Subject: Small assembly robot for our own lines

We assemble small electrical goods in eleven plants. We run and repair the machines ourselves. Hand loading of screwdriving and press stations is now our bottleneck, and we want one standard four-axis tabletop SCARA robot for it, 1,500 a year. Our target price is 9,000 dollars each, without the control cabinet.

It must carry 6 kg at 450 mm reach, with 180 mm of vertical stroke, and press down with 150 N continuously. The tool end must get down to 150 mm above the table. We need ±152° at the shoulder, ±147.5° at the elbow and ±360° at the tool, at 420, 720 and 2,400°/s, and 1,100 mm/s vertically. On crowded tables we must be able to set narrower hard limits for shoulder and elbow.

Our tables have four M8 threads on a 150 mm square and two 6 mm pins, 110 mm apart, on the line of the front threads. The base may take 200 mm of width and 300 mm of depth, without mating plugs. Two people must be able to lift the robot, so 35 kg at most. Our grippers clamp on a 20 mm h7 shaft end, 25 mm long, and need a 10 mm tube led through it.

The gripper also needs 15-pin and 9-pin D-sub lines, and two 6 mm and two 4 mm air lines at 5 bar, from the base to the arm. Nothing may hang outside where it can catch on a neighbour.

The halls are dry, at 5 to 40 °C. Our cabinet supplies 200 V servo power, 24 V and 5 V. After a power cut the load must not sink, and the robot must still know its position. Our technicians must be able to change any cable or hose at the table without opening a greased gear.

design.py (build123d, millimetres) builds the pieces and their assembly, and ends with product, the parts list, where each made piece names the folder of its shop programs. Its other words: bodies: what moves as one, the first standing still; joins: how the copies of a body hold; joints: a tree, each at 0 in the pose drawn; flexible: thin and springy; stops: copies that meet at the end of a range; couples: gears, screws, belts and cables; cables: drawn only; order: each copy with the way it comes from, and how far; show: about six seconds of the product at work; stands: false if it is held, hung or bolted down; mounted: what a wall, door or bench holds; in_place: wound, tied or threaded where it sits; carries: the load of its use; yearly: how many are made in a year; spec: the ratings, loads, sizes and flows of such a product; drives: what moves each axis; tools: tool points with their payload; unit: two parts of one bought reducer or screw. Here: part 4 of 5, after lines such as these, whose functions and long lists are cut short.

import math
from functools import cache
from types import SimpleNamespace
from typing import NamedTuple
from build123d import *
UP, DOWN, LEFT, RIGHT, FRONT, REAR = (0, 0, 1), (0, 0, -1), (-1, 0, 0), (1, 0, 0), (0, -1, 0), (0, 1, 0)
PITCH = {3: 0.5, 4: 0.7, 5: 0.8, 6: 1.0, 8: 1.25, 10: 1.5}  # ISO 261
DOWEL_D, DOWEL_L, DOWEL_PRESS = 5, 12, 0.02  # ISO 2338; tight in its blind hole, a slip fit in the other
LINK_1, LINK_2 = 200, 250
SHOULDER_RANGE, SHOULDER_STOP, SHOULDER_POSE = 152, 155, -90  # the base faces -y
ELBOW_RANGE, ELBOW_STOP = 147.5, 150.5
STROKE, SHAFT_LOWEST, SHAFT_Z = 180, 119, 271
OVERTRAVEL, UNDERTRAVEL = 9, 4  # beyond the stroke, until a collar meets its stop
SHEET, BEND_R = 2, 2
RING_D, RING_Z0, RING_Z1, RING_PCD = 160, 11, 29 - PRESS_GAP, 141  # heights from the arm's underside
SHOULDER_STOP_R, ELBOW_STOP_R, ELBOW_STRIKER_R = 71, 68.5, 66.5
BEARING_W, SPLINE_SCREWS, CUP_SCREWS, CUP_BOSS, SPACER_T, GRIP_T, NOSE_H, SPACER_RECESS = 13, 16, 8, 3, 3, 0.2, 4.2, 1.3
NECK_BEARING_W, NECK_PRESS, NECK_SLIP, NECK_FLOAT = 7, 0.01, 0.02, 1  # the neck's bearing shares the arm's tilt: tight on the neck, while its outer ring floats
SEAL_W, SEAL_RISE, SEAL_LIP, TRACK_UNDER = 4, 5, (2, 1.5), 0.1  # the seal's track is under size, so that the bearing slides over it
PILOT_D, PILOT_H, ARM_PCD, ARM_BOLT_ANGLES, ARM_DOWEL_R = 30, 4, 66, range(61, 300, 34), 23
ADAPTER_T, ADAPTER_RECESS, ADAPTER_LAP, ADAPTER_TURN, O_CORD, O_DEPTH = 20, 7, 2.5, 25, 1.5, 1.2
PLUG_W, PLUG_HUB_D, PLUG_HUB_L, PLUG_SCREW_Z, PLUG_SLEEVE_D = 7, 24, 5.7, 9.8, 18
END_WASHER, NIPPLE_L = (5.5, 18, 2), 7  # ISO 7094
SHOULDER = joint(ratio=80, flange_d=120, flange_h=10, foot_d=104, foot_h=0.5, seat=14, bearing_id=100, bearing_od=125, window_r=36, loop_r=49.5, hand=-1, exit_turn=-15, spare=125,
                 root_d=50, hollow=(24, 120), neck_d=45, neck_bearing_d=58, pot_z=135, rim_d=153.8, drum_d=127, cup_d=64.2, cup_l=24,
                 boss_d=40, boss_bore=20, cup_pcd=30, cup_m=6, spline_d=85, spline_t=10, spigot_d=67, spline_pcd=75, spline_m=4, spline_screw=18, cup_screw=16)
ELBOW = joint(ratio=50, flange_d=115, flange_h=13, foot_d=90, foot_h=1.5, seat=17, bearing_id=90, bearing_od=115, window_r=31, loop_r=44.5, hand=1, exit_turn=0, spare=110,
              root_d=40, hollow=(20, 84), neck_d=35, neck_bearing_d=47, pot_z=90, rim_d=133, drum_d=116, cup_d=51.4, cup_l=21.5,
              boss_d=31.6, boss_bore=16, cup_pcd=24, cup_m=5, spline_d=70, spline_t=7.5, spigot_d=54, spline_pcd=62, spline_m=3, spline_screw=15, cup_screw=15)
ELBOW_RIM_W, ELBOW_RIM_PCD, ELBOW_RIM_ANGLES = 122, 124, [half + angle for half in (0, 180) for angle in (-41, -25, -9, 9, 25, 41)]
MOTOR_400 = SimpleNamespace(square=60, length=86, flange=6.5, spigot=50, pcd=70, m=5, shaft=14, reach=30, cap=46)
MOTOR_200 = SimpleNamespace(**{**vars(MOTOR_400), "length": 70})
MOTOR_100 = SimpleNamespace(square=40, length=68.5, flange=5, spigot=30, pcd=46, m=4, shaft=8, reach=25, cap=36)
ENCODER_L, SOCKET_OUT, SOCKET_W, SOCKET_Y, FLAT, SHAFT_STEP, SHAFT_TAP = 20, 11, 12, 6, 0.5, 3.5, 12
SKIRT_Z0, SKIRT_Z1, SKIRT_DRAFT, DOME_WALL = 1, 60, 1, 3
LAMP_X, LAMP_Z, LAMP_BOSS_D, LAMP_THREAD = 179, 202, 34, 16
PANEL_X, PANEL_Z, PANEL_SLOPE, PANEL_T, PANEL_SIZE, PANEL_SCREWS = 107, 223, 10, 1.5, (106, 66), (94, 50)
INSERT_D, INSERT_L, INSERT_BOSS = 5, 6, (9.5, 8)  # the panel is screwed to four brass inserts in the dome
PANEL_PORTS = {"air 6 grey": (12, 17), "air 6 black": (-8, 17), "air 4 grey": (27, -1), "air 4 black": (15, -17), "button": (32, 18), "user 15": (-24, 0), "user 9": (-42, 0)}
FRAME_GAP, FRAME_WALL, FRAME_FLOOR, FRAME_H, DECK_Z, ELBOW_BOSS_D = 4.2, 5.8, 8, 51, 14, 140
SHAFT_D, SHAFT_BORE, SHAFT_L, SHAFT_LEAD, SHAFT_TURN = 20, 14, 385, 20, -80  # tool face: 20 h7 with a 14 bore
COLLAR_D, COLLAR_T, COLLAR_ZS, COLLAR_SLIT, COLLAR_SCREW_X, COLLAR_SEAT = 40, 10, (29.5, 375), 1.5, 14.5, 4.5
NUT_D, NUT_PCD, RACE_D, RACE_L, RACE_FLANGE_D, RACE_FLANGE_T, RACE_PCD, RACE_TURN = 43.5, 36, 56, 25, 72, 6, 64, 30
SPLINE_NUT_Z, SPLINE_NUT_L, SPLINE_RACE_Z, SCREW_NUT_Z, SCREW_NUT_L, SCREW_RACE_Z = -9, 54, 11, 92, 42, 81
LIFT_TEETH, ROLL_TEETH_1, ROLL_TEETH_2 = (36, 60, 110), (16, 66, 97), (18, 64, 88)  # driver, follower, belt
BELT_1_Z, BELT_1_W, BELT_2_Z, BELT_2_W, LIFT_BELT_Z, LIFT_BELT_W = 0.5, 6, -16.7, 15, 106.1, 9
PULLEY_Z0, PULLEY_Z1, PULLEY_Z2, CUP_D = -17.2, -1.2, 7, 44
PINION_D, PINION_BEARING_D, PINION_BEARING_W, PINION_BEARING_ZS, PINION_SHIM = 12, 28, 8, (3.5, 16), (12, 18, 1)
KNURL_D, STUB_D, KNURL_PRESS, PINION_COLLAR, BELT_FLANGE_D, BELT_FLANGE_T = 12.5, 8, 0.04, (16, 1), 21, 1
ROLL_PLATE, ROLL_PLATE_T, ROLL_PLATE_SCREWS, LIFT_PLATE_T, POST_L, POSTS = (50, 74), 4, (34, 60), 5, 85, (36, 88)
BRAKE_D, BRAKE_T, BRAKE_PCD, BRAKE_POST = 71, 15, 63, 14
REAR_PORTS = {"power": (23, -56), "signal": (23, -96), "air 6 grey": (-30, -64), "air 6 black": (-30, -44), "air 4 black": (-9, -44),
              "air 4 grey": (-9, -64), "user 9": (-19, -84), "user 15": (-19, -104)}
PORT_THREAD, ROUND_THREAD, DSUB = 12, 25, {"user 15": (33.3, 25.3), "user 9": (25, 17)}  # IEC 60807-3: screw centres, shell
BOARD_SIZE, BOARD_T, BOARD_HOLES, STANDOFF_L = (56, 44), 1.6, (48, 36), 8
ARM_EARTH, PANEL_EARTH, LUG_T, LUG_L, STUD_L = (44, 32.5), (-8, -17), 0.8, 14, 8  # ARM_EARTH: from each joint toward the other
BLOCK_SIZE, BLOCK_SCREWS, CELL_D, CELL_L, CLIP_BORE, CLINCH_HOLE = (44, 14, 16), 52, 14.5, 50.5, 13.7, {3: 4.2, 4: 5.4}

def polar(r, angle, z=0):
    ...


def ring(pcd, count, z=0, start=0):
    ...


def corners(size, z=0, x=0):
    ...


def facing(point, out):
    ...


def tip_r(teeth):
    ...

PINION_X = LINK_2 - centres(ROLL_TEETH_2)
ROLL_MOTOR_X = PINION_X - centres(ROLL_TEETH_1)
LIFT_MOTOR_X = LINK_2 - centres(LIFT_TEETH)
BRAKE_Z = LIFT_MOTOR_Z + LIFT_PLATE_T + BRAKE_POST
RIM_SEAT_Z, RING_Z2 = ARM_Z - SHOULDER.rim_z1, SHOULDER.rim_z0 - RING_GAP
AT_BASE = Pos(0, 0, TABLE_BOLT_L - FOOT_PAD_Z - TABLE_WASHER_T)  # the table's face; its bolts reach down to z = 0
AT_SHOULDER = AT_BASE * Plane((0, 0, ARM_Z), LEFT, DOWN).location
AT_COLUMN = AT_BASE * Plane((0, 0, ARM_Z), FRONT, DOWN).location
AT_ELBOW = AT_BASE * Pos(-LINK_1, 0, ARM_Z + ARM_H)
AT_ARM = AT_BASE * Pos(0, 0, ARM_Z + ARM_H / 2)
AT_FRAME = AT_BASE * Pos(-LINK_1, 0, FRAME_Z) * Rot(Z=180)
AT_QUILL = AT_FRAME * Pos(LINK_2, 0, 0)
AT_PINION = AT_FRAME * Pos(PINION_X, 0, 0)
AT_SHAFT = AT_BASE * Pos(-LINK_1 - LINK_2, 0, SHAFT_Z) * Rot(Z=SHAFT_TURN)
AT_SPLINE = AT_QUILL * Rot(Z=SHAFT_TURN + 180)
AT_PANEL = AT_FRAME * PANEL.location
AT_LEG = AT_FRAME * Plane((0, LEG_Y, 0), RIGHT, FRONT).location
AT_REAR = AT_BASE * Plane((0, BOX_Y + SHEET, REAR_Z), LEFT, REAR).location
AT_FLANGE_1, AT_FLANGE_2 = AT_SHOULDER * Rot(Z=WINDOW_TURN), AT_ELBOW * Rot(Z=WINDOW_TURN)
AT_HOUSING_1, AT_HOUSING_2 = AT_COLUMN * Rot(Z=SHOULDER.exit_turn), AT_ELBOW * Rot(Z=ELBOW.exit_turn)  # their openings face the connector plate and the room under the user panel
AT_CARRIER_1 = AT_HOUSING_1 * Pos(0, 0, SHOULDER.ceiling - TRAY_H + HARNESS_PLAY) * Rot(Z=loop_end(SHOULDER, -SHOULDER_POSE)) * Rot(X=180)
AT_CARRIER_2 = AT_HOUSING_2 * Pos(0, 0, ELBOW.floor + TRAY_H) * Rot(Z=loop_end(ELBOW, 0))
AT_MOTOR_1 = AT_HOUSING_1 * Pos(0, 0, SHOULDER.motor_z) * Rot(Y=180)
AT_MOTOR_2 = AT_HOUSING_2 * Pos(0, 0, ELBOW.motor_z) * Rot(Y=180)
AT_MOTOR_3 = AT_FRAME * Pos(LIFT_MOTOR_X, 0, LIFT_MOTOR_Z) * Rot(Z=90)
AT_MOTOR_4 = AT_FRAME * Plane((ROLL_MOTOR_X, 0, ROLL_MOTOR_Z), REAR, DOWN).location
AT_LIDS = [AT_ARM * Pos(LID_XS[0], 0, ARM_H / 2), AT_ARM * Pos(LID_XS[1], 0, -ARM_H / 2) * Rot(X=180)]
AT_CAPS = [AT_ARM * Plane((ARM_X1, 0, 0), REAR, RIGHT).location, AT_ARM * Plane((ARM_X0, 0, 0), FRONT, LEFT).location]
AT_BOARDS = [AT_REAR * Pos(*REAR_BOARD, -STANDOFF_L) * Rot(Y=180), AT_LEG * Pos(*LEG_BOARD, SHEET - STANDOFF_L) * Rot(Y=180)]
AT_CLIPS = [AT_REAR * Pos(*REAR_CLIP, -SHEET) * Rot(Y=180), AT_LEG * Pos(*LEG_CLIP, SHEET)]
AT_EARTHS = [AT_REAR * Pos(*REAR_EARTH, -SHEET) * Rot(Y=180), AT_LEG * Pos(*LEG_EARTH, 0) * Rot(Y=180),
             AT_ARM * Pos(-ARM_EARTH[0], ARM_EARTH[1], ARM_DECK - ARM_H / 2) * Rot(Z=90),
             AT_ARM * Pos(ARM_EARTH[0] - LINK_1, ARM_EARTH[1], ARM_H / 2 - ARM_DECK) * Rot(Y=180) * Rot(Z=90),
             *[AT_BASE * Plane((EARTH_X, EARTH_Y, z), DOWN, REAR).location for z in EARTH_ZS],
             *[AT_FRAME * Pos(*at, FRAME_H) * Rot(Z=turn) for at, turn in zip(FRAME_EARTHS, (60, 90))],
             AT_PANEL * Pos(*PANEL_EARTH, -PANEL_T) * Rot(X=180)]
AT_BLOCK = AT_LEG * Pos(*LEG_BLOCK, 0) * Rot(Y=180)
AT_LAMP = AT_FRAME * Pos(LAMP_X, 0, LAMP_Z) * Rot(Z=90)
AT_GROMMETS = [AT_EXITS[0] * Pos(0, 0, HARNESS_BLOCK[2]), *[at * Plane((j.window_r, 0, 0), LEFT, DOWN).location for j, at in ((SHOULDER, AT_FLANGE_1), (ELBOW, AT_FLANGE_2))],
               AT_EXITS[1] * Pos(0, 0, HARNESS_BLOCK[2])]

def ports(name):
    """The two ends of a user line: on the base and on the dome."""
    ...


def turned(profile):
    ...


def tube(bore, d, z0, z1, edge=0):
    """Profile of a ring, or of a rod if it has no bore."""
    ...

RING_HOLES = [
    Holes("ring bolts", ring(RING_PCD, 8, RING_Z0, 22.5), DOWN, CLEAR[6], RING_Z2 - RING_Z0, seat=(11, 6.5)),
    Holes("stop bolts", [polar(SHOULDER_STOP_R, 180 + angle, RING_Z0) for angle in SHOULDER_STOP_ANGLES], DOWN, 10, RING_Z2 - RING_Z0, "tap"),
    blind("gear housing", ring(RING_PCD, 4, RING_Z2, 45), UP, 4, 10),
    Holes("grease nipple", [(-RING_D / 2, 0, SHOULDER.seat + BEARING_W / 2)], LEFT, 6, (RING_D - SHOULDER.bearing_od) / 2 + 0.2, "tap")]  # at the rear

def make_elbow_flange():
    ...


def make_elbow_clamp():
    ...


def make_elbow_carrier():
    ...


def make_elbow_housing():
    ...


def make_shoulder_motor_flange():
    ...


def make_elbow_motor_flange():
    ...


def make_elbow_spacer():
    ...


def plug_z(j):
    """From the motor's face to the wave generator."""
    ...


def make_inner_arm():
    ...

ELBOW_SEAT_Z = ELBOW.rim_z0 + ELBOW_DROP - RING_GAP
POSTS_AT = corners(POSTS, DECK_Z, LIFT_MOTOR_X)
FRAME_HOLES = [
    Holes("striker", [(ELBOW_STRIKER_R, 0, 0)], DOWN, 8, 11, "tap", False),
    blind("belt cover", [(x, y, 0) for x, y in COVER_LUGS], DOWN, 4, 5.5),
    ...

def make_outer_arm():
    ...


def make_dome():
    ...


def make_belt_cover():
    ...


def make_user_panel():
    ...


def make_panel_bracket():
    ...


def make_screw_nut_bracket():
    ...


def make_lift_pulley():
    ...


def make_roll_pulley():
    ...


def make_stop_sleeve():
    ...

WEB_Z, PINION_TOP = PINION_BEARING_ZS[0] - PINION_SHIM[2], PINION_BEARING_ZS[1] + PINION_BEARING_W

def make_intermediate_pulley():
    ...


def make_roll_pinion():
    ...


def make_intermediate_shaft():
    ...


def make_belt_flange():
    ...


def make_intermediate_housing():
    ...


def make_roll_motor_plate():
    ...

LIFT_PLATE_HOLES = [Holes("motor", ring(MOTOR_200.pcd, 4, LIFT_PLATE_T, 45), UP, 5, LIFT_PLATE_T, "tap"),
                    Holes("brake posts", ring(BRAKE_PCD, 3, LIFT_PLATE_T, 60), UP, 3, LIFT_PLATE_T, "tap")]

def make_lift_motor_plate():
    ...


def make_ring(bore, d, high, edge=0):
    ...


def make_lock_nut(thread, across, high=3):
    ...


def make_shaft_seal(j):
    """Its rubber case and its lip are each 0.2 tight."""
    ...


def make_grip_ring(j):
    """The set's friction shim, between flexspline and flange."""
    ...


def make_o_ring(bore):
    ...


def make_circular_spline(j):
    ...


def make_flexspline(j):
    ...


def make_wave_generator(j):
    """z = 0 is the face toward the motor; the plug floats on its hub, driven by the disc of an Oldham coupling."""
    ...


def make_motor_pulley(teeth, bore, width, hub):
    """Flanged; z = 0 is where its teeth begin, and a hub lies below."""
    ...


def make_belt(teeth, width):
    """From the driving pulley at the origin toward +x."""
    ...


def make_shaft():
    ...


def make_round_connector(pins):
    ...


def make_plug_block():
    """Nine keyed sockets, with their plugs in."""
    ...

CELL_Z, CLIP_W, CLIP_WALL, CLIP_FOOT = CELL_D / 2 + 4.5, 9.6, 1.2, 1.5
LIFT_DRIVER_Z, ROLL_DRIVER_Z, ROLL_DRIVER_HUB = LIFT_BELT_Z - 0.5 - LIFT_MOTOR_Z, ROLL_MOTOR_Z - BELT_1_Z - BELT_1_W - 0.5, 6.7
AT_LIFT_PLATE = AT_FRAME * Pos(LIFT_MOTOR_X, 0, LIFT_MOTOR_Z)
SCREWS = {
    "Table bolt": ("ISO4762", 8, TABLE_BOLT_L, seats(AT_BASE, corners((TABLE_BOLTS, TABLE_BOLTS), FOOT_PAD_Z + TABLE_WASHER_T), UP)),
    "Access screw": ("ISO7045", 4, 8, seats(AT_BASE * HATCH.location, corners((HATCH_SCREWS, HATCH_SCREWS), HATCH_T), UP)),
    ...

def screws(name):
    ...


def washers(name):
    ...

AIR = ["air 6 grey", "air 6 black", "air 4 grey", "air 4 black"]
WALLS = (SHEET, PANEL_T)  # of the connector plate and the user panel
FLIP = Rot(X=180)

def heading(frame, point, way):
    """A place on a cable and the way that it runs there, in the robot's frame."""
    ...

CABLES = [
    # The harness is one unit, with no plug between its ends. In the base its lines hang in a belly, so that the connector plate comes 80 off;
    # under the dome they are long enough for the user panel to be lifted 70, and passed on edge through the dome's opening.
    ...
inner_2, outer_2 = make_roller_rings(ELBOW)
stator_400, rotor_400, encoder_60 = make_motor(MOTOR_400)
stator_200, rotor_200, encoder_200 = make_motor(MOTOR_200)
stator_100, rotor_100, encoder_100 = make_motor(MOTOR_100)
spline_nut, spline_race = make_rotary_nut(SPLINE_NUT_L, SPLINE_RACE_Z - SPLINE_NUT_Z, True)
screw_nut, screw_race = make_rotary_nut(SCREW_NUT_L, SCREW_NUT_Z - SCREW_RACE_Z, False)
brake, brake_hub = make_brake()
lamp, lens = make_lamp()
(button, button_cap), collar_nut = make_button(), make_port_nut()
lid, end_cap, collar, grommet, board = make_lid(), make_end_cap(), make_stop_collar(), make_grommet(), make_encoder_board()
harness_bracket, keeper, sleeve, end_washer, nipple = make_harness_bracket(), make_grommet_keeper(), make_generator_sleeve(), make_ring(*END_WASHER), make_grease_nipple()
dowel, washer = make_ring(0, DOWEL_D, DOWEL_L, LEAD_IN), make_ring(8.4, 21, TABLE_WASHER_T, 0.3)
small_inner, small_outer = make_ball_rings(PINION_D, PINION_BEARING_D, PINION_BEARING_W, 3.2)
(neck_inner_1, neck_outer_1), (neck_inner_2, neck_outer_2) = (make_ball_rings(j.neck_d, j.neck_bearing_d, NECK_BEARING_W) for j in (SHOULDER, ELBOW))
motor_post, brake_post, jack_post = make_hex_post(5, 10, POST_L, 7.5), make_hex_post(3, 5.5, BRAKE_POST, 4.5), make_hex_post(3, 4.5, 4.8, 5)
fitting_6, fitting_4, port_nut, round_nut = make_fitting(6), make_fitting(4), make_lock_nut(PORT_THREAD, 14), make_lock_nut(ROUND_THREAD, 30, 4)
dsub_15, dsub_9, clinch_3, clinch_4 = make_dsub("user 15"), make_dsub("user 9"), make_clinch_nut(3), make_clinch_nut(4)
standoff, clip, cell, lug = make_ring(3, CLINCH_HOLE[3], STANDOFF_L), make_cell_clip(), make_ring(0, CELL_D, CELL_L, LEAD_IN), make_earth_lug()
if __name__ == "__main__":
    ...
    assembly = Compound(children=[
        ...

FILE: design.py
        AT_MOTOR_1 * Pos(0, 0, plug_z(SHOULDER)) * make_wave_generator(SHOULDER),  # Shoulder wave generator-1
        AT_COLUMN * Pos(0, 0, SHOULDER.top - O_DEPTH / 2) * make_o_ring(SHOULDER.mouth_d),  # Shoulder O-ring-1
        AT_MOTOR_1 * Pos(0, 0, O_DEPTH / 2) * make_o_ring(MOTOR_400.spigot),  # Shoulder motor O-ring-1
        AT_HOUSING_1 * Pos(0, 0, SHOULDER.adapter_z) * make_shoulder_motor_flange(),  # Shoulder motor flange-1
        AT_MOTOR_1 * stator_400,  # Shoulder stator-1

        AT_MOTOR_1 * rotor_400,  # Shoulder rotor-1
        AT_MOTOR_1 * encoder_60,  # Shoulder encoder-1
        AT_ARM * make_inner_arm(),  # Inner arm-1
        *[at * lid for at in AT_LIDS],  # Lid
        *[at * end_cap for at in AT_CAPS],  # End cap
        AT_BASE * Pos(0, -RING_PCD / 2, RIM_SEAT_Z - 7) * dowel,  # Dowel-1
        *[at * Pos(-ARM_DOWEL_R, 0, 7 - DOWEL_L) * dowel for at in (AT_FLANGE_1, AT_FLANGE_2)],  # Dowel
        AT_FRAME * Pos(-ELBOW_RIM_PCD / 2, 0, ELBOW_SEAT_Z - 7) * dowel,  # Dowel-4
        AT_HOUSING_2 * make_elbow_housing(),  # Elbow housing-1
        AT_FLANGE_2 * make_elbow_flange(),  # Elbow flange-1
        AT_ELBOW * Pos(0, 0, ELBOW.seat) * inner_2,  # Elbow bearing inner-1
        AT_ELBOW * Pos(0, 0, ELBOW.seat) * outer_2,  # Elbow bearing outer-1
        AT_FLANGE_2 * Pos(0, 0, ELBOW.far) * make_elbow_clamp(),  # Elbow clamp-1
        AT_CARRIER_2 * make_elbow_carrier(),  # Elbow carrier-1
        AT_ELBOW * Pos(0, 0, ELBOW.seal_z) * make_shaft_seal(ELBOW),  # Elbow seal-1
        AT_ELBOW * Pos(0, 0, ELBOW.neck_bearing_z) * neck_inner_2,  # Elbow neck bearing inner-1
        AT_ELBOW * Pos(0, 0, ELBOW.neck_bearing_z) * neck_outer_2,  # Elbow neck bearing outer-1
        AT_ELBOW * Pos(0, 0, ELBOW.neck_z) * make_grip_ring(ELBOW),  # Elbow grip ring-1
        AT_ELBOW * Pos(0, 0, ELBOW.cup_z) * make_flexspline(ELBOW),  # Elbow flexspline-1
        AT_ELBOW * Pos(0, 0, ELBOW.cup_z + CUP_BOSS) * make_elbow_spacer(),  # Elbow spacer-1
        AT_HOUSING_2 * Pos(0, 0, ELBOW.spline_z0) * make_circular_spline(ELBOW),  # Elbow circular spline-1
        AT_MOTOR_2 * Pos(0, 0, plug_z(ELBOW)) * make_wave_generator(ELBOW),  # Elbow wave generator-1
        AT_ELBOW * Pos(0, 0, ELBOW.top - O_DEPTH / 2) * make_o_ring(ELBOW.mouth_d),  # Elbow O-ring-1
        AT_MOTOR_2 * Pos(0, 0, O_DEPTH / 2) * make_o_ring(MOTOR_400.spigot),  # Elbow motor O-ring-1
        AT_HOUSING_2 * Pos(0, 0, ELBOW.adapter_z) * make_elbow_motor_flange(),  # Elbow motor flange-1
        AT_MOTOR_2 * stator_400,  # Elbow stator-1
        AT_MOTOR_2 * rotor_400,  # Elbow rotor-1
        AT_MOTOR_2 * encoder_60,  # Elbow encoder-1
        *[at * sleeve for at in (AT_MOTOR_1, AT_MOTOR_2)],  # Generator sleeve
        *[at * Pos(0, 0, -END_WASHER[2]) * end_washer for name in ("Shoulder", "Elbow", "Pinion") for at in SCREWS[f"{name} end screw"][3]],  # End washer
        *[at * facing(h.at[0], h.out) * Pos(0, 0, -0.3) * nipple for at, h in ((AT_COLUMN, RING_HOLES[-1]), (AT_FRAME, FRAME_HOLES[-1]))],  # Grease nipple
        AT_FRAME * make_outer_arm(),  # Outer arm-1
        AT_FRAME * Pos(ELBOW_STRIKER_R, 0, -1.6) * make_ring(8.4, 16, 1.6),  # Striker washer-1
        AT_FRAME * make_dome(),  # Dome-1
        AT_FRAME * make_belt_cover(),  # Belt cover-1
        AT_SHAFT * make_shaft(),  # Shaft-1
        *[AT_SHAFT * Pos(0, 0, z) * collar for z in COLLAR_ZS],  # Stop collar
        AT_SPLINE * Pos(0, 0, SPLINE_NUT_Z) * spline_nut,  # Spline nut-1
        AT_QUILL * Pos(0, 0, SPLINE_NUT_Z) * spline_race,  # Spline nut race-1
        AT_QUILL * Pos(0, 0, SCREW_NUT_Z) * FLIP * screw_nut,  # Screw nut-1
        AT_QUILL * Pos(0, 0, SCREW_NUT_Z) * FLIP * screw_race,  # Screw nut race-1
        AT_QUILL * make_screw_nut_bracket(),  # Screw nut bracket-1
        AT_QUILL * make_lift_pulley(),  # Lift pulley-1
        AT_SPLINE * make_roll_pulley(),  # Roll pulley-1
        AT_SPLINE * make_stop_sleeve(),  # Stop sleeve-1
        AT_PINION * make_intermediate_shaft(),  # Intermediate shaft-1
        AT_PINION * make_roll_pinion(),  # Roll pinion-1
        AT_PINION * make_intermediate_pulley(),  # Intermediate pulley-1
        AT_PINION * make_intermediate_housing(),  # Intermediate housing-1
        *[AT_PINION * Pos(0, 0, z) * small_inner for z in PINION_BEARING_ZS],  # Intermediate bearing inner
        *[AT_PINION * Pos(0, 0, z) * small_outer for z in PINION_BEARING_ZS],  # Intermediate bearing outer
        AT_PINION * Pos(0, 0, PINION_BEARING_ZS[0] + PINION_BEARING_W) * make_ring(PINION_D + 0.1, 16, PINION_BEARING_ZS[1] - PINION_BEARING_ZS[0] - PINION_BEARING_W),  # Bearing spacer-1
        AT_PINION * Pos(0, 0, WEB_Z) * make_ring(*PINION_SHIM),  # Shim ring-1
        AT_PINION * Pos(0, 0, PULLEY_Z0 - BELT_FLANGE_T) * make_belt_flange(),  # Belt flange-1
        AT_FRAME * Pos(ROLL_MOTOR_X, 0, DECK_Z) * make_roll_motor_plate(),  # Roll motor plate-1
        AT_MOTOR_4 * stator_100,  # Roll stator-1
        AT_MOTOR_4 * rotor_100,  # Roll rotor-1
        AT_MOTOR_4 * encoder_100,  # Roll encoder-1
        AT_MOTOR_4 * Pos(0, 0, ROLL_DRIVER_Z) * make_motor_pulley(ROLL_TEETH_1[0], MOTOR_100.shaft, BELT_1_W + 1, ROLL_DRIVER_HUB),  # Roll motor pulley-1
        AT_FRAME * Pos(ROLL_MOTOR_X, 0, BELT_1_Z) * make_belt(ROLL_TEETH_1, BELT_1_W),  # First roll belt-1
        AT_PINION * Pos(0, 0, BELT_2_Z) * make_belt(ROLL_TEETH_2, BELT_2_W),  # Second roll belt-1
        *[AT_FRAME * Pos(p) * motor_post for p in POSTS_AT],  # Motor post
        AT_LIFT_PLATE * make_lift_motor_plate(),  # Lift motor plate-1
        AT_MOTOR_3 * stator_200,  # Lift stator-1
        AT_MOTOR_3 * rotor_200,  # Lift rotor-1
        AT_MOTOR_3 * encoder_200,  # Lift encoder-1
        AT_MOTOR_3 * Pos(0, 0, LIFT_DRIVER_Z) * make_motor_pulley(LIFT_TEETH[0], MOTOR_200.shaft, LIFT_BELT_W + 1, 0),  # Lift motor pulley-1
        AT_FRAME * Pos(LIFT_MOTOR_X, 0, LIFT_BELT_Z) * make_belt(LIFT_TEETH, LIFT_BELT_W),  # Lift belt-1
        *[AT_LIFT_PLATE * Pos(p) * brake_post for p in LIFT_PLATE_HOLES[1].at],  # Brake post
        AT_FRAME * Pos(LIFT_MOTOR_X, 0, BRAKE_Z) * brake,  # Brake-1
        AT_FRAME * Pos(LIFT_MOTOR_X, 0, BRAKE_Z) * brake_hub,  # Brake hub-1
        AT_LEG * make_panel_bracket(),  # Panel bracket-1
        AT_PANEL * Pos(0, 0, -PANEL_T) * make_user_panel(),  # User panel-1
        *[at * grommet for at in AT_GROMMETS],  # Grommet
        *[at * keeper for at in AT_GROMMETS],  # Grommet keeper
        *[at * board for at in AT_BOARDS],  # Encoder board
        *[at * Pos(p) * standoff for at in AT_BOARDS for p in corners(BOARD_HOLES, -STANDOFF_L)],  # Standoff
        *[at * clip for at in AT_CLIPS],  # Cell clip
        *[at * facing((0, -CELL_L / 2, CELL_Z), REAR) * cell for at in AT_CLIPS],  # Cell
        *[at * lug for at in AT_EARTHS],  # Earth lug
        AT_BLOCK * make_plug_block(),  # Plug block-1
        AT_EARTHS[-1] * Pos(0, 0, -PANEL_T) * make_ring(0, 4, STUD_L),  # Earth stud-1
        AT_EARTHS[-1] * Pos(0, 0, LUG_T) * make_lock_nut(4, 7, 3.2),  # Earth nut-1
        *[at * facing((0, 0, -SHEET), DOWN) * clinch_3 for at in AT_CLIPS],  # Clinch nut M3
        *[AT_BLOCK * facing((side * BLOCK_SCREWS / 2, 0, -SHEET), DOWN) * clinch_3 for side in (1, -1)],  # Clinch nut M3
        *[at * facing((0, 0, -SHEET), DOWN) * clinch_4 for at in AT_EARTHS[:2]],  # Clinch nut M4
        *[AT_PANEL * Pos(p) * turned(tube(4, INSERT_D, -INSERT_L, 0)) for p in corners(PANEL_SCREWS, -PANEL_T)],  # Panel insert
        AT_REAR * Pos(*REAR_PORTS["power"]) * make_round_connector(21),  # Power connector-1
        AT_REAR * Pos(*REAR_PORTS["signal"]) * make_round_connector(19),  # Signal connector-1
        *[AT_REAR * Pos(*REAR_PORTS[name], -SHEET) * FLIP * round_nut for name in ("power", "signal")],  # Connector nut
        *[at * fitting_6 for at in ports("air 6 grey")],  # Grey fitting 6
        *[at * fitting_6 for at in ports("air 6 black")],  # Black fitting 6
        *[at * fitting_4 for at in ports("air 4 grey")],  # Grey fitting 4
        *[at * fitting_4 for at in ports("air 4 black")],  # Black fitting 4
        *[ports(name)[end] * collar_nut for end in (0, 1) for name in AIR],  # Outer port nut
        *[ports(name)[end] * Pos(0, 0, -WALLS[end]) * FLIP * port_nut for end in (0, 1) for name in AIR],  # Inner port nut
        AT_PANEL * Pos(*PANEL_PORTS["button"], -PANEL_T) * FLIP * port_nut,  # Inner port nut-9
        *[at * Pos(0, 0, -t) * dsub_15 for at, t in zip(ports("user 15"), WALLS)],  # D-sub 15
        *[at * Pos(0, 0, -t) * dsub_9 for at, t in zip(ports("user 9"), WALLS)],  # D-sub 9
        *[ports(name)[end] * Pos(side * DSUB[name][0] / 2, 0) * jack_post for end in (0, 1) for name in DSUB for side in (1, -1)],  # Jack post
        AT_PANEL * Pos(*PANEL_PORTS["button"]) * button,  # Brake button-1
        AT_PANEL * Pos(*PANEL_PORTS["button"]) * button_cap,  # Brake button cap-1
        AT_LAMP * lamp,  # Lamp-1
        AT_LAMP * lens,  # Lamp lens-1
        AT_LAMP * Pos(0, 0, -DOME_WALL) * FLIP * make_lock_nut(LAMP_THREAD, 19),  # Lamp nut-1
        *screws("Table bolt"),  # Table bolt
        *screws("Access screw"),  # Access screw
        *screws("Rear screw"),  # Rear screw
        *screws("Bottom screw"),  # Bottom screw
        *screws("Ring bolt"),  # Ring bolt
        *screws("Shoulder stop"),  # Shoulder stop
        *screws("Shoulder striker"),  # Shoulder striker
        *screws("Shoulder rim screw"),  # Shoulder rim screw
        *screws("Shoulder clamp screw"),  # Shoulder clamp screw
        *screws("Shoulder spline screw"),  # Shoulder spline screw
        *screws("Shoulder cup screw"),  # Shoulder cup screw
        *screws("Shoulder flange screw"),  # Shoulder flange screw
        *screws("Shoulder motor screw"),  # Shoulder motor screw
        *screws("Shoulder set screw"),  # Shoulder set screw
        *screws("Shoulder end screw"),  # Shoulder end screw
        *screws("Shoulder harness screw"),  # Shoulder harness screw
        *screws("Shoulder arm bolt"),  # Shoulder arm bolt
        *screws("Elbow clamp screw"),  # Elbow clamp screw
        *screws("Elbow spline screw"),  # Elbow spline screw
        *screws("Elbow cup screw"),  # Elbow cup screw
        *screws("Elbow flange screw"),  # Elbow flange screw
        *screws("Elbow motor screw"),  # Elbow motor screw
        *screws("Elbow set screw"),  # Elbow set screw
        *screws("Elbow end screw"),  # Elbow end screw
        *screws("Elbow harness screw"),  # Elbow harness screw
        *screws("Elbow arm bolt"),  # Elbow arm bolt
        *screws("Elbow rim screw"),  # Elbow rim screw
        *screws("Elbow stop"),  # Elbow stop
        *screws("Elbow striker"),  # Elbow striker
        *screws("Lid screw"),  # Lid screw
        *screws("Cap screw"),  # Cap screw
        *screws("Spline race screw"),  # Spline race screw
        *screws("Screw race screw"),  # Screw race screw
        *screws("Lift pulley screw"),  # Lift pulley screw
        *screws("Roll pulley screw"),  # Roll pulley screw
        *screws("Sleeve screw"),  # Sleeve screw
        *screws("Collar screw"),  # Collar screw
        *screws("Pinion end screw"),  # Pinion end screw
        *screws("Pinion flange screw"),  # Pinion flange screw
        *washers("Pinion housing screw"),  # Pinion housing washer
        *screws("Pinion housing screw"),  # Pinion housing screw
        *screws("Roll motor screw"),  # Roll motor screw
        *screws("Roll set screw"),  # Roll set screw
        *washers("Roll plate screw"),  # Roll plate washer
        *screws("Roll plate screw"),  # Roll plate screw
        *screws("Lift motor screw"),  # Lift motor screw
        *screws("Lift set screw"),  # Lift set screw
        *washers("Lift plate screw"),  # Lift plate washer
        *screws("Lift plate screw"),  # Lift plate screw
        *screws("Brake screw"),  # Brake screw
        *screws("Bracket screw"),  # Bracket screw
        *screws("Keeper screw"),  # Keeper screw
        *screws("Block screw"),  # Block screw
        *screws("Board screw"),  # Board screw
        *screws("Clip screw"),  # Clip screw
        *screws("Earth screw"),  # Earth screw
        *screws("Cover screw"),  # Cover screw
        *screws("Dome screw"),  # Dome screw
        *screws("Panel screw"),  # Panel screw
    ])


# ---------------------------------------------------------------- product
def many(name, count=None):
    return [f"{name}-{k + 1}" for k in range(count or len(SCREWS[name][3]))]


def one(*names):
    return [f"{name}-1" for name in names]


def made(name, material, finish):
    return {name: {"folder": name.lower().replace(" ", "_"), "material": material, "finish": finish}}


def bought(name, sold_as, finish, grams, material="steel", threads=()):
    return {name: {"bought": sold_as, "finish": finish, "material": material, "grams": grams, **({"threads": list(threads)} if threads else {})}}


def thread(male, d, start, end, pitch=None):
    return {"male": male, "d": d, "pitch": pitch or PITCH[d], "from": list(start), "to": list(end)}


def post_threads(m, length, stud):
    return [thread(True, m, (0, 0, 0), (0, 0, -stud)), thread(False, m, (0, 0, length), (0, 0, max(length - 2.5 * m, 1)))]


def motor_pieces(name, watts, torque, grams, threads=()):
    sold_as = f"AC servo motor 200 V {watts} W {torque} N m, up to 6000 rpm, with shaft seal and 21-bit absolute encoder"
    return {**bought(f"{name} stator", sold_as, "#2b2d30 paint", round(0.68 * grams)), **bought(f"{name} rotor", sold_as, "steel", round(0.24 * grams), threads=threads),
            **bought(f"{name} encoder", sold_as, "black plastic", round(0.08 * grams), "PBT-GF30")}


def joint_pieces(name, j, size, gear_grams, bearing_grams, neck_number, neck_grams, shim_grams):
    gear = f"strain wave reducer, cup set size {size}, {j.ratio}:1, with Oldham coupling"
    bearing = f"crossed roller bearing {j.bearing_id} x {j.bearing_od} x {BEARING_W}, sealed on both sides, with grease groove"
    neck_bearing = f"ball bearing {neck_number}-2RS, {j.neck_d} x {j.neck_bearing_d} x {NECK_BEARING_W}"
    set_screws = [thread(False, 4, polar(PLUG_HUB_D / 2, angle, PLUG_SCREW_Z), polar(MOTOR_400.shaft / 2, angle, PLUG_SCREW_Z)) for angle in (0, 90)]
    return {**made(f"{name} flange", "steel C45", "chrome"), **made(f"{name} housing", "aluminium A356", "aluminium"),
            **made(f"{name} motor flange", "aluminium 6061-T6", "aluminium"), **made(f"{name} clamp", "aluminium 6061-T6", "aluminium"),
            **made(f"{name} carrier", "acetal (POM)", "white plastic"), **made(f"{name} spacer", "steel C45", "blackened steel"),
            **bought(f"{name} grip ring", f"diamond-coated friction shim for cup set size {size}", "nickel", shim_grams),
            **bought(f"{name} circular spline", gear, "steel", round(0.45 * gear_grams)), **bought(f"{name} flexspline", gear, "blackened steel", round(0.15 * gear_grams)),
            **bought(f"{name} wave generator", gear, "steel", round(0.4 * gear_grams), threads=set_screws),
            **bought(f"{name} bearing inner", bearing, "steel", bearing_grams // 2), **bought(f"{name} bearing outer", bearing, "steel", bearing_grams // 2),
            **bought(f"{name} neck bearing inner", neck_bearing, "steel", round(0.35 * neck_grams)), **bought(f"{name} neck bearing outer", neck_bearing, "steel", round(0.65 * neck_grams)),
            **bought(f"{name} seal", f"radial shaft seal {j.neck_d} x {j.seal_d} x {SEAL_W} NBR", "black rubber", 3, "rubber NBR"),
            f"{name} O-ring": {"bought": f"ORING {j.mouth_d}x{O_CORD}", "material": "rubber NBR"},
            f"{name} motor O-ring": {"bought": f"ORING {MOTOR_400.spigot}x{O_CORD}", "material": "rubber NBR"},
            **motor_pieces(name, 400, 1.27, 1100, [thread(False, 5, (0, 0, MOTOR_400.reach), (0, 0, MOTOR_400.reach - SHAFT_TAP))])}


def put(copies, way, travel, frame=AT_BASE):
    return {"put": copies, "from": [round(v, 4) for v in heading(frame, (0, 0, 0), way)[1]], "travel": travel}


def group(name, *steps):
    return {"group": name, "steps": list(steps)}


def joint_steps(name, k, frame, motor, holder):
    """A joint, built up on the bench from the piece that holds its bearing."""
    add_on = lambda copies, travel=70: put(copies, UP, travel, frame)
    return [group(f"{name} motor", {"put": one(f"{name} stator", f"{name} rotor", f"{name} encoder")}, put(one(f"{name} motor O-ring"), UP, 40, motor),
                  put(one(f"{name} motor flange"), UP, 40, motor), put(many(f"{name} motor screw"), DOWN, 90, motor), put([f"Generator sleeve-{k}"], UP, 30, motor),
                  put(one(f"{name} wave generator"), UP, 30, motor), put([f"End washer-{k}"], UP, 15, motor), put(one(f"{name} end screw"), UP, 20, motor),
                  put([f"{name} set screw-1"], RIGHT, 30, motor), put([f"{name} set screw-2"], REAR, 30, motor)),
            group(f"{name} drive", *holder, add_on(one(f"{name} bearing inner", f"{name} bearing outer")), put(one(f"{name} flange"), DOWN, 150, frame),
                  add_on(one(f"{name} clamp"), 130), add_on(many(f"{name} clamp screw"), 130),
                  # A sleeve on its inner ring presses the neck's bearing home against the flange's shoulder; the housing then slides over its outer ring.
                  add_on(one(f"{name} neck bearing inner", f"{name} neck bearing outer"), 30), add_on(one(f"{name} carrier"), 130),
                  # The rim screws are drawn up while the flange is turned by hand. The seal goes in last, from the gear's side.
                  add_on(one(f"{name} housing"), 130), add_on(many(f"{name} rim screw"), 150), add_on(one(f"{name} seal")),
                  add_on(one(f"{name} circular spline")), add_on(many(f"{name} spline screw")), add_on(one(f"{name} grip ring")),
                  add_on(one(f"{name} flexspline")), add_on(one(f"{name} spacer")), add_on(many(f"{name} cup screw")), add_on(one(f"{name} O-ring")),
                  add_on([f"@{name} motor"]), add_on(many(f"{name} flange screw"), 110))]


def anchor_steps(k):
    """A grommet is laid round the harness, and its keeper's screws draw it home. In the inner arm, the keepers come in through its open ends."""
    at = AT_GROMMETS[k]
    fork = {"put": [f"Grommet keeper-{k + 1}"], "path": [[round(v, 2) for v in heading(at, (0, 0, 0), way)[1] * travel] for way, travel in ((UP, 12), (LEFT, 40))]}
    return [put([f"Grommet-{k + 1}"], UP, 15, at), fork if k in (1, 2) else put(fork["put"], UP, 12, at), put(many("Keeper screw")[2 * k:2 * k + 2], UP, 15, at)]


def earth_steps(*lugs):
    return [put([f"{name}-{k + 1}"], UP, 15, AT_EARTHS[k]) for k in lugs for name in ("Earth lug", "Earth screw")]


FITTINGS = ["Grey fitting 6", "Black fitting 6", "Grey fitting 4", "Black fitting 4"]


def port_steps(end, frame):
    """Fittings and D-subs go into the connector plate (0) or the user panel (1)."""
    four = lambda name: [f"{name}-{4 * end + k}" for k in (1, 2, 3, 4)]
    steps = []
    for fitting, nut in zip(FITTINGS, four("Outer port nut")):
        steps += [group(f"{fitting} {end + 1}", {"put": [f"{fitting}-{end + 1}"]}, put([nut], DOWN, 25, frame)), put([f"@{fitting} {end + 1}"], UP, 30, frame)]
    return steps + [put(four("Inner port nut"), DOWN, 30, frame), put([f"D-sub 15-{end + 1}", f"D-sub 9-{end + 1}"], DOWN, 30, frame), put(four("Jack post"), UP, 20, frame)]


def board_steps(k, frame):
    """Board, cell and earth lug go on the connector plate (0) or the panel bracket (1)."""
    four = lambda name: [f"{name}-{4 * k + n}" for n in (1, 2, 3, 4)]
    return [put(four("Standoff"), DOWN, 20, frame), put([f"Clinch nut M3-{k + 1}"], DOWN, 15, AT_CLIPS[k]), put([f"Clinch nut M4-{k + 1}"], DOWN, 15, AT_EARTHS[k]),
            put([f"Encoder board-{k + 1}"], UP, 20, frame), put(four("Board screw"), UP, 20, frame), put([f"Cell clip-{k + 1}"], UP, 20, AT_CLIPS[k]),
            put([f"Clip screw-{k + 1}"], UP, 25, AT_CLIPS[k]), put([f"Cell-{k + 1}"], REAR, 45, AT_CLIPS[k]), *earth_steps(k)]


WHITE, GREY = "#f1f1f1 plastic", "#d2d3d5 plastic"
BALL_SCREW = "ball screw spline 20 x 20 x 385, hollow shaft with rotary ball screw nut"
SPLINE = "rotary ball spline nut 20 with support bearing, matched to the shaft"
PINION_BEARING = "angular contact ball bearing 7001-B-2RS, 12 x 28 x 8"
BRAKE = "spring-applied brake 24 V 7 W 0.6 N m"
NUT_THREADS = [thread(False, 4, p, (p[0], p[1], 9)) for p in ring(NUT_PCD, 6)]
PORT_MALE = [thread(True, PORT_THREAD, (0, 0, -9), (0, 0, 5), 1)]
PORT_FEMALE = [thread(False, PORT_THREAD, (0, 0, 0), (0, 0, 3), 1)]
ROUND_MALE = [thread(True, ROUND_THREAD, (0, 0, -10), (0, 0, 0), 1.5)]
SHOULDER_ENDS = [-SHOULDER_RANGE - SHOULDER_POSE, SHOULDER_RANGE - SHOULDER_POSE]
LIFT_DOWN, LIFT_UP = SHAFT_LOWEST - SHAFT_Z, SHAFT_LOWEST + STROKE - SHAFT_Z


def origin(frame):
    return [round(v, 3) for v in frame.position]


def spindle(name, x):
    return {"name": name, "type": "hinge", "on": "outer arm", "moves": name, "at": origin(AT_FRAME * Pos(x, 0)), "axis": UP}


product = {
    "name": "Four-axis SCARA robot, 450 mm reach",
    "yearly": 1500,
    "pieces": {
        **made("Base", "aluminium A356", "#e2e3e5 paint"), **made("Access plate", "stainless steel 304", "stainless steel"),
        **made("Connector plate", "steel DC01", "zinc steel"), **made("Bottom cover", "steel DC01", "zinc steel"), **made("Harness bracket", "aluminium 6061-T6", "aluminium"),
        **made("Top ring", "aluminium 6061-T6", "polished aluminium"), **made("Generator sleeve", "steel C45", "blackened steel"),

        **joint_pieces("Shoulder", SHOULDER, 25, 420, 400, 6809, 40, 1), **joint_pieces("Elbow", ELBOW, 20, 280, 380, 6807, 29, 0.6),
        **made("Inner arm", "aluminium 6063-T6", "aluminium"), **made("Lid", "ABS", GREY), **made("End cap", "ABS", GREY),
        **made("Outer arm", "aluminium A356", "#e2e3e5 paint"), **made("Dome", "ABS V0", WHITE), **made("Belt cover", "ABS", GREY),
        **made("Stop collar", "stainless steel 303", "stainless steel"), **made("Stop sleeve", "steel C45", "blackened steel"),
        **made("Screw nut bracket", "aluminium 6061-T6", "aluminium"), **made("Lift pulley", "aluminium 6061-T6", "aluminium"), **made("Roll pulley", "aluminium 6061-T6", "aluminium"),
        **made("Intermediate pulley", "aluminium 6061-T6", "aluminium"), **made("Intermediate shaft", "steel C45", "blackened steel"),
        **made("Intermediate housing", "aluminium 6061-T6", "aluminium"), **made("Roll motor plate", "mild steel S235", "zinc steel"), **made("Lift motor plate", "mild steel S235", "zinc steel"),
        **made("Panel bracket", "steel DC01", "zinc steel"), **made("User panel", "stainless steel 304", "stainless steel"),
        **made("Grommet", "rubber NBR", "black rubber"), **made("Encoder board", "FR4", "green"), **made("Belt flange", "stainless steel 304", "stainless steel"),
        **made("Grommet keeper", "steel DC01", "zinc steel"), **made("Roll pinion", "aluminium 6061-T6", "aluminium"),
        **bought("Shaft", BALL_SCREW, "chrome", 450), **bought("Screw nut", BALL_SCREW, "steel", 360, threads=NUT_THREADS), **bought("Screw nut race", BALL_SCREW, "steel", 240),
        **bought("Spline nut", SPLINE, "steel", 460, threads=NUT_THREADS), **bought("Spline nut race", SPLINE, "steel", 240),
        **motor_pieces("Lift", 200, 0.64, 800), **motor_pieces("Roll", 100, 0.32, 400),
        **bought("Brake", BRAKE, "zinc steel", 270), **bought("Brake hub", BRAKE, "steel", 35),
        **bought("Lift motor pulley", "flanged timing pulley 3GT, 36 teeth, bore 14", "aluminium", 24, "aluminium",
                 [thread(False, 4, (tip_r(LIFT_TEETH[0]), 0, (LIFT_BELT_W + 1) / 2), (MOTOR_200.shaft / 2, 0, (LIFT_BELT_W + 1) / 2))]),
        **bought("Roll motor pulley", "flanged timing pulley 3GT, 16 teeth, bore 8", "aluminium", 6, "aluminium",
                 [thread(False, 3, (8, 0, -0.8 - ROLL_DRIVER_HUB / 2), (MOTOR_100.shaft / 2, 0, -0.8 - ROLL_DRIVER_HUB / 2))]),
        **bought("Lift belt", "timing belt 330-3GT-9", "black rubber", 8, "rubber CR"), **bought("First roll belt", "timing belt 291-3GT-6", "black rubber", 5, "rubber CR"),
        **bought("Second roll belt", "timing belt 264-3GT-15", "black rubber", 10, "rubber CR"),
        **bought("Intermediate bearing inner", PINION_BEARING, "steel", 8), **bought("Intermediate bearing outer", PINION_BEARING, "steel", 13),
        **bought("Bearing spacer", "bearing spacer 12 x 16 x 4.5, matched to the housing for 100 N of preload", "steel", 3), **bought("Shim ring", "shim ring 12 x 18 x 1, DIN 988", "steel", 1),
        **bought("End washer", "washer 5.5 x 18 x 2, ISO 7094", "zinc steel", 3.6), **bought("Table washer", "heavy washer 8.4 x 21 x 4, DIN 7349", "zinc steel", 9),
        **bought("Grease nipple", "flush grease nipple M6, slotted", "zinc steel", 1, threads=[thread(True, 6, (0, 0, 0), (0, 0, -NIPPLE_L))]),
        "Striker washer": {"bought": "ISO7089 M8"}, "Dowel": {"bought": f"ISO2338 {DOWEL_D}x{DOWEL_L}"}, "Standoff": {"bought": f"STANDOFF M3x{STANDOFF_L}"},
        "Pinion housing washer": {"bought": "ISO7089 M4"}, "Roll plate washer": {"bought": "ISO7089 M4"}, "Lift plate washer": {"bought": "ISO7089 M5"},
        "Clinch nut M3": {"bought": "CLINCH M3"}, "Clinch nut M4": {"bought": "CLINCH M4"}, "Panel insert": {"bought": f"INSERT M4x{INSERT_L}"},
        "Earth stud": {"bought": f"STUD M4x{STUD_L}"}, "Earth nut": {"bought": "ISO4032 M4"},
        **bought("Motor post", "hexagon spacer M5 x 85, male-female", "zinc steel", 55, threads=post_threads(5, POST_L, 7.5)),
        **bought("Brake post", "hexagon spacer M3 x 14, male-female", "zinc steel", 3, threads=post_threads(3, BRAKE_POST, 4.5)),
        **bought("Jack post", "D-sub jack post M3", "nickel", 1, "brass", post_threads(3, 4.8, 5)[:1]),
        "Cell clip": {"bought": "nylon spring clip with end stop for an AA cell", "finish": "white plastic", "material": "PA6", "grams": 1.6, "flexible": True},
        **bought("Cell", "primary cell 3.6 V ER14505 with fuse, lead and plug", "#6b4fa0 plastic", 18),
        **bought("Earth lug", "ring terminal M4", "tin", 1, "copper"), **bought("Plug block", "panel plug block, 9 keyed sockets with plugs, 250 V 10 A", "#e8e2cf plastic", 22, "PA6 V0"),
        **bought("Power connector", "round bayonet panel connector, 21 pins, 250 V 10 A", "nickel", 70, "brass", ROUND_MALE),
        **bought("Signal connector", "round bayonet panel connector, 19 pins, 60 V 3 A", "nickel", 70, "brass", ROUND_MALE),
        **bought("Connector nut", "lock nut M25 x 1.5", "nickel", 9, "brass", [thread(False, ROUND_THREAD, (0, 0, 0), (0, 0, 4), 1.5)]),
        **{k: v for name in FITTINGS for k, v in bought(name, f"{name.split()[0].lower()} bulkhead push-in union for {name[-1]} mm tube", "#b5b2a8 plastic" if "Grey" in name else "black plastic", 10, "brass", PORT_MALE).items()},
        **bought("Outer port nut", "lock nut M12 x 1 with collar", "white plastic", 0.4, "PBT-GF30", PORT_FEMALE), **bought("Inner port nut", "lock nut M12 x 1", "nickel", 1.4, "brass", PORT_FEMALE),
        **{k: v for name, (span, _) in DSUB.items() for k, v in bought(f"D-sub {name[5:]}", f"D-sub socket, {name[5:]} pins, with threaded flange", "nickel", 9, "steel",
                                                                       [thread(False, 3, (x, 0, 0), (x, 0, -4)) for x in (-span / 2, span / 2)]).items()},
        **bought("Brake button", "push button 24 V 1 A, M12", "black plastic", 6, "PBT-GF30", [thread(True, PORT_THREAD, (0, 0, -9), (0, 0, 0), 1)]),
        **bought("Brake button cap", "push button 24 V 1 A, M12", "white plastic", 1, "PC"),
        **bought("Lamp", "LED signal lamp 24 V 0.5 W, M16", "chrome", 18, "brass", [thread(True, LAMP_THREAD, (0, 0, -10), (0, 0, 0), 1)]),
        **bought("Lamp lens", "LED signal lamp 24 V 0.5 W, M16", "#e8500e plastic", 3, "PC"),
        **bought("Lamp nut", "lock nut M16 x 1", "nickel", 3, "brass", [thread(False, LAMP_THREAD, (0, 0, 0), (0, 0, 3), 1)]),
        **{name: {"bought": f"{standard} M{m}x{length}", "finish": "zinc steel"} for name, (standard, m, length, _) in SCREWS.items()},
        **bought("Elbow spline screw", "socket head cap screw M3 x 15, JIS B 1176", "blackened steel", 1.2, threads=[thread(True, 3, (0, 0, 0), (0, 0, -ELBOW.spline_screw))]),
        **bought("Shoulder cup screw", "socket head cap screw M6 x 16, class 12.9", "blackened steel", 6, threads=[thread(True, 6, (0, 0, 0), (0, 0, -SHOULDER.cup_screw))]),
        **bought("Elbow cup screw", "socket head cap screw M5 x 15, class 12.9, JIS B 1176", "blackened steel", 4, threads=[thread(True, 5, (0, 0, 0), (0, 0, -ELBOW.cup_screw))])},
    "bodies": {
        "base": one("Base"),
        "shoulder motor": one("Shoulder rotor", "Shoulder wave generator", "Shoulder end screw", "Generator sleeve", "End washer") + many("Shoulder set screw"),
        "inner arm": one("Inner arm", "Shoulder striker") + many("Lid", 2) + many("End cap", 2) + many("Lid screw") + many("Cap screw") + many("Elbow stop")
        + [f"{name}-{k}" for name in ("Dowel", "Grommet", "Grommet keeper") for k in (2, 3)] + many("Keeper screw")[2:6] + many("Earth lug", 4)[2:] + many("Earth screw")[2:4]
        + [copy for j in ("Shoulder", "Elbow") for copy in one(f"{j} flange", f"{j} bearing inner", f"{j} neck bearing inner", f"{j} clamp", f"{j} grip ring", f"{j} flexspline", f"{j} spacer")
           + many(f"{j} clamp screw") + many(f"{j} cup screw") + many(f"{j} arm bolt")],
        "outer arm": one("Outer arm", "Dome", "Belt cover", "Elbow housing", "Elbow bearing outer", "Elbow seal", "Elbow circular spline", "Elbow O-ring", "Elbow motor flange",
                         "Elbow neck bearing outer", "Elbow motor O-ring", "Elbow stator", "Elbow encoder", "Striker washer", "Spline nut race", "Screw nut race", "Screw nut bracket", "Intermediate housing", "Roll motor plate",
                         "Roll stator", "Roll encoder", "First roll belt", "Second roll belt", "Lift motor plate", "Lift stator", "Lift encoder", "Lift belt", "Brake",
                         "Panel bracket", "User panel", "Earth stud", "Earth nut", "Plug block", "Brake button", "Brake button cap", "Lamp", "Lamp lens", "Lamp nut")
        + [copy for name in ("Elbow spline screw", "Elbow flange screw", "Elbow motor screw", "Elbow rim screw", "Elbow striker", "Spline race screw", "Screw race screw",
                             "Pinion housing screw", "Roll motor screw", "Roll plate screw", "Lift motor screw", "Lift plate screw", "Brake screw", "Bracket screw", "Block screw",
                             "Cover screw", "Dome screw", "Panel screw", "Elbow harness screw") for copy in many(name)]
        + [f"{name}-2" for name in (*FITTINGS, "D-sub 15", "D-sub 9", "Encoder board", "Cell clip", "Cell", "Clip screw", "Earth lug", "Earth screw", "Clinch nut M4", "Harness bracket", "Grease nipple")]
        + [copy for name in ("Standoff", "Board screw", "Outer port nut", "Inner port nut", "Jack post") for copy in many(name, 8)[4:]] + many("Panel insert", 4)
        + many("Earth lug", len(AT_EARTHS))[7:] + many("Earth screw")[7:] + many("Keeper screw")[6:]
        + many("Pinion housing washer", 2) + many("Roll plate washer", 4) + many("Lift plate washer", 4)
        + many("Clinch nut M3", 4)[1:] + many("Intermediate bearing outer", 2) + many("Motor post", 4) + many("Brake post", 3) + ["Inner port nut-9", "Dowel-4", "Grommet-4", "Grommet keeper-4"],
        "shoulder carrier": one("Shoulder carrier"),
        "elbow carrier": one("Elbow carrier"),
        "elbow motor": one("Elbow rotor", "Elbow wave generator", "Elbow end screw") + many("Elbow set screw") + ["Generator sleeve-2", "End washer-2"],
        "lift motor": one("Lift rotor", "Lift motor pulley", "Lift set screw", "Brake hub"),
        "screw nut": one("Screw nut", "Lift pulley") + many("Lift pulley screw"),
        "roll motor": one("Roll rotor", "Roll motor pulley", "Roll set screw"),
        "intermediate": one("Intermediate shaft", "Intermediate pulley", "Roll pinion", "Bearing spacer", "Shim ring", "Belt flange", "Pinion end screw", "Pinion flange screw")
        + many("Intermediate bearing inner", 2) + ["End washer-3"],
        "spline nut": one("Spline nut", "Roll pulley", "Stop sleeve") + many("Roll pulley screw") + many("Sleeve screw"),
        "shaft": one("Shaft") + many("Stop collar", 2) + many("Collar screw")},
    "joins": [[a, b, "press"] for a, b in (
        ("Dowel-1", "Base-1"), ("Dowel-2", "Shoulder flange-1"), ("Dowel-3", "Elbow flange-1"), ("Dowel-4", "Outer arm-1"),
        ("Shoulder seal-1", "Shoulder housing-1"), ("Elbow seal-1", "Elbow housing-1"), ("Intermediate pulley-1", "Intermediate shaft-1"), ("Roll pinion-1", "Intermediate shaft-1"),
        ("Earth stud-1", "User panel-1"), *((copy, "Dome-1") for copy in many("Panel insert", 4)),  # the inserts are pressed in hot
        ("Shoulder neck bearing inner-1", "Shoulder flange-1"), ("Elbow neck bearing inner-1", "Elbow flange-1"),
        *zip(many("Grommet", 4), [*one("Harness bracket", "Shoulder flange", "Elbow flange"), "Harness bracket-2"]),
        *((copy, "Intermediate housing-1") for copy in many("Intermediate bearing outer", 2)),  # a light M7 fit, against a shoulder
        *((copy, "Connector plate-1") for copy in many("Standoff", 4) + one("Clinch nut M3", "Clinch nut M4")),
        *((copy, "Panel bracket-1") for copy in many("Standoff", 8)[4:] + many("Clinch nut M3", 4)[1:] + ["Clinch nut M4-2"]))]
    + [[f"Stop collar-{k}", "Shaft-1", "clamp"] for k in (1, 2)] + [[f"Cell-{k}", f"Cell clip-{k}", "clamp"] for k in (1, 2)],
    # Shoulder and elbow meet their stop bolts 3 degrees beyond these ranges. Folded up, the arm can reach its own connector box:
    # the controller keeps the shaft out of a zone behind the column, 170 wide and to 260 from the axis, which takes in the plugs.
    "joints": [
        {"name": "shoulder", "type": "hinge", "on": "base", "moves": "inner arm", "at": origin(AT_SHOULDER), "axis": UP, "range": SHOULDER_ENDS},
        {"name": "elbow", "type": "hinge", "on": "inner arm", "moves": "outer arm", "at": origin(AT_FRAME), "axis": UP, "range": [-ELBOW_RANGE, ELBOW_RANGE]},
        {"name": "roll", "type": "hinge", "on": "outer arm", "moves": "spline nut", "at": origin(AT_QUILL), "axis": UP, "range": [-360, 360]},
        {"name": "lift", "type": "slide", "on": "spline nut", "moves": "shaft", "at": origin(AT_QUILL), "axis": UP, "range": [LIFT_DOWN - UNDERTRAVEL, LIFT_UP + OVERTRAVEL]},  # from stop to stop; the controller uses the 180 mm stroke within it
        {"name": "shoulder motor", "type": "hinge", "on": "base", "moves": "shoulder motor", "at": origin(AT_MOTOR_1), "axis": UP},
        {"name": "shoulder carrier", "type": "hinge", "on": "base", "moves": "shoulder carrier", "at": origin(AT_CARRIER_1), "axis": UP, "range": [end / 2 for end in SHOULDER_ENDS]},
        {**spindle("elbow carrier", 0), "range": [-ELBOW_RANGE / 2, ELBOW_RANGE / 2]},
        spindle("elbow motor", 0), spindle("screw nut", LINK_2), spindle("lift motor", LIFT_MOTOR_X), spindle("intermediate", PINION_X), spindle("roll motor", ROLL_MOTOR_X)],
    "stops": [{"joint": "lift", "at": LIFT_DOWN - UNDERTRAVEL, "between": ["Stop collar-2", "Lift pulley-1"]},
              {"joint": "lift", "at": LIFT_UP + OVERTRAVEL, "between": ["Stop collar-1", "Stop sleeve-1"]}],
    "couples": [
        {"follows": "shoulder motor", "drive": "shoulder", "ratio": -SHOULDER.ratio, "between": one("Shoulder wave generator", "Shoulder flexspline"), "unit": True},
        {"follows": "elbow motor", "drive": "elbow", "ratio": ELBOW.ratio, "between": one("Elbow wave generator", "Elbow flexspline"), "unit": True},
        # The U of each harness loop takes its carrier round, half as far as the joint turns.
        {"follows": "shoulder carrier", "drive": "shoulder", "ratio": 0.5, "cable": True},
        {"follows": "elbow carrier", "drive": "elbow", "ratio": -0.5, "cable": True},
        # The shaft rises by the difference between its two nuts: in a pure roll the controller turns the screw nut along with it
        {"follows": "screw nut", "drive": "lift", "ratio": -360 / SHAFT_LEAD, "between": one("Screw nut", "Shaft"), "unit": True},
        {"follows": "lift motor", "drive": "screw nut", "between": one("Lift motor pulley", "Lift pulley"), "belt": "Lift belt-1"},
        {"follows": "intermediate", "drive": "roll", "between": one("Roll pinion", "Roll pulley"), "belt": "Second roll belt-1"},
        {"follows": "roll motor", "drive": "intermediate", "between": one("Roll motor pulley", "Intermediate pulley"), "belt": "First roll belt-1"}],
    "drives": [  # motor torque x ratio x efficiency; the peaks of shoulder and elbow are their reducers' limits, that of roll is its second belt's
        {"joint": "shoulder", "by": one("Shoulder stator", "Shoulder rotor"), "rated": 76, "peak": 178, "speed": 420, "brake": False},
        {"joint": "elbow", "by": one("Elbow stator", "Elbow rotor"), "rated": 44, "peak": 73, "speed": 720, "brake": False},
        {"joint": "lift", "by": one("Lift stator", "Lift rotor"), "rated": 290, "peak": 850, "speed": 1100, "brake": True, "with": "roll"},
        {"joint": "roll", "by": one("Roll stator", "Roll rotor"), "rated": 4.2, "peak": 8.6, "speed": 2400, "brake": False}],
    "tools": [{"on": "Shaft-1", "at": origin(AT_SHAFT), "payload_kg": 6}],
    "cables": CABLES,
    "order": [
        *joint_steps("Shoulder", 1, AT_COLUMN, AT_MOTOR_1, [{"put": one("Top ring")}, put(["Grease nipple-1"], REAR, 15)]),
        *joint_steps("Elbow", 2, AT_ELBOW, AT_MOTOR_2, [{"put": one("Outer arm")}, put(["Grease nipple-2"], REAR, 15), put(["Dowel-4"], UP, 60),
                                                        put(one("Striker washer"), DOWN, 20), put(one("Elbow striker"), DOWN, 20)]),
        group("pinion", {"put": one("Intermediate shaft")}, put(one("Intermediate pulley"), UP, 35), put(one("Roll pinion"), DOWN, 20), put(one("Shim ring"), UP, 30),
              put(one("Belt flange"), DOWN, 10), put(one("Pinion flange screw"), DOWN, 15)),
        group("pinion bearings", {"put": one("Intermediate housing")}, put(one("Intermediate bearing inner", "Intermediate bearing outer"), DOWN, 15), put(one("Bearing spacer"), UP, 15),
              put(["Intermediate bearing inner-2", "Intermediate bearing outer-2"], UP, 15)),
        group("roll drive", {"put": one("Roll stator", "Roll rotor", "Roll encoder")}, put(one("Roll motor plate"), DOWN, 30), put(many("Roll motor screw"), UP, 75),
              put(one("Roll motor pulley"), DOWN, 25), put(one("Roll set screw"), RIGHT, 30, AT_MOTOR_4)),
        group("lift drive", {"put": one("Lift stator", "Lift rotor", "Lift encoder")}, put(one("Lift motor plate"), UP, 35), put(many("Lift motor screw"), DOWN, 75),
              put(one("Lift motor pulley"), UP, 30), put(one("Lift set screw"), RIGHT, 40, AT_MOTOR_3), put(many("Brake post", 3), UP, 30)),
        group("bracket", {"put": one("Panel bracket")}, put(["Clinch nut M3-3", "Clinch nut M3-4"], DOWN, 12, AT_BLOCK),
              *board_steps(1, AT_BOARDS[1]), put(one("Plug block"), UP, 25, AT_BLOCK), put(many("Block screw"), UP, 25, AT_BLOCK)),
        group("panel", {"put": one("User panel")}, put(one("Earth stud"), UP, 12, AT_PANEL), put([f"Earth lug-{len(AT_EARTHS)}"], DOWN, 12, AT_PANEL), put(one("Earth nut"), DOWN, 12, AT_PANEL),
              *port_steps(1, AT_PANEL), put(one("Brake button", "Brake button cap"), UP, 30, AT_PANEL), put(["Inner port nut-9"], DOWN, 30, AT_PANEL)),
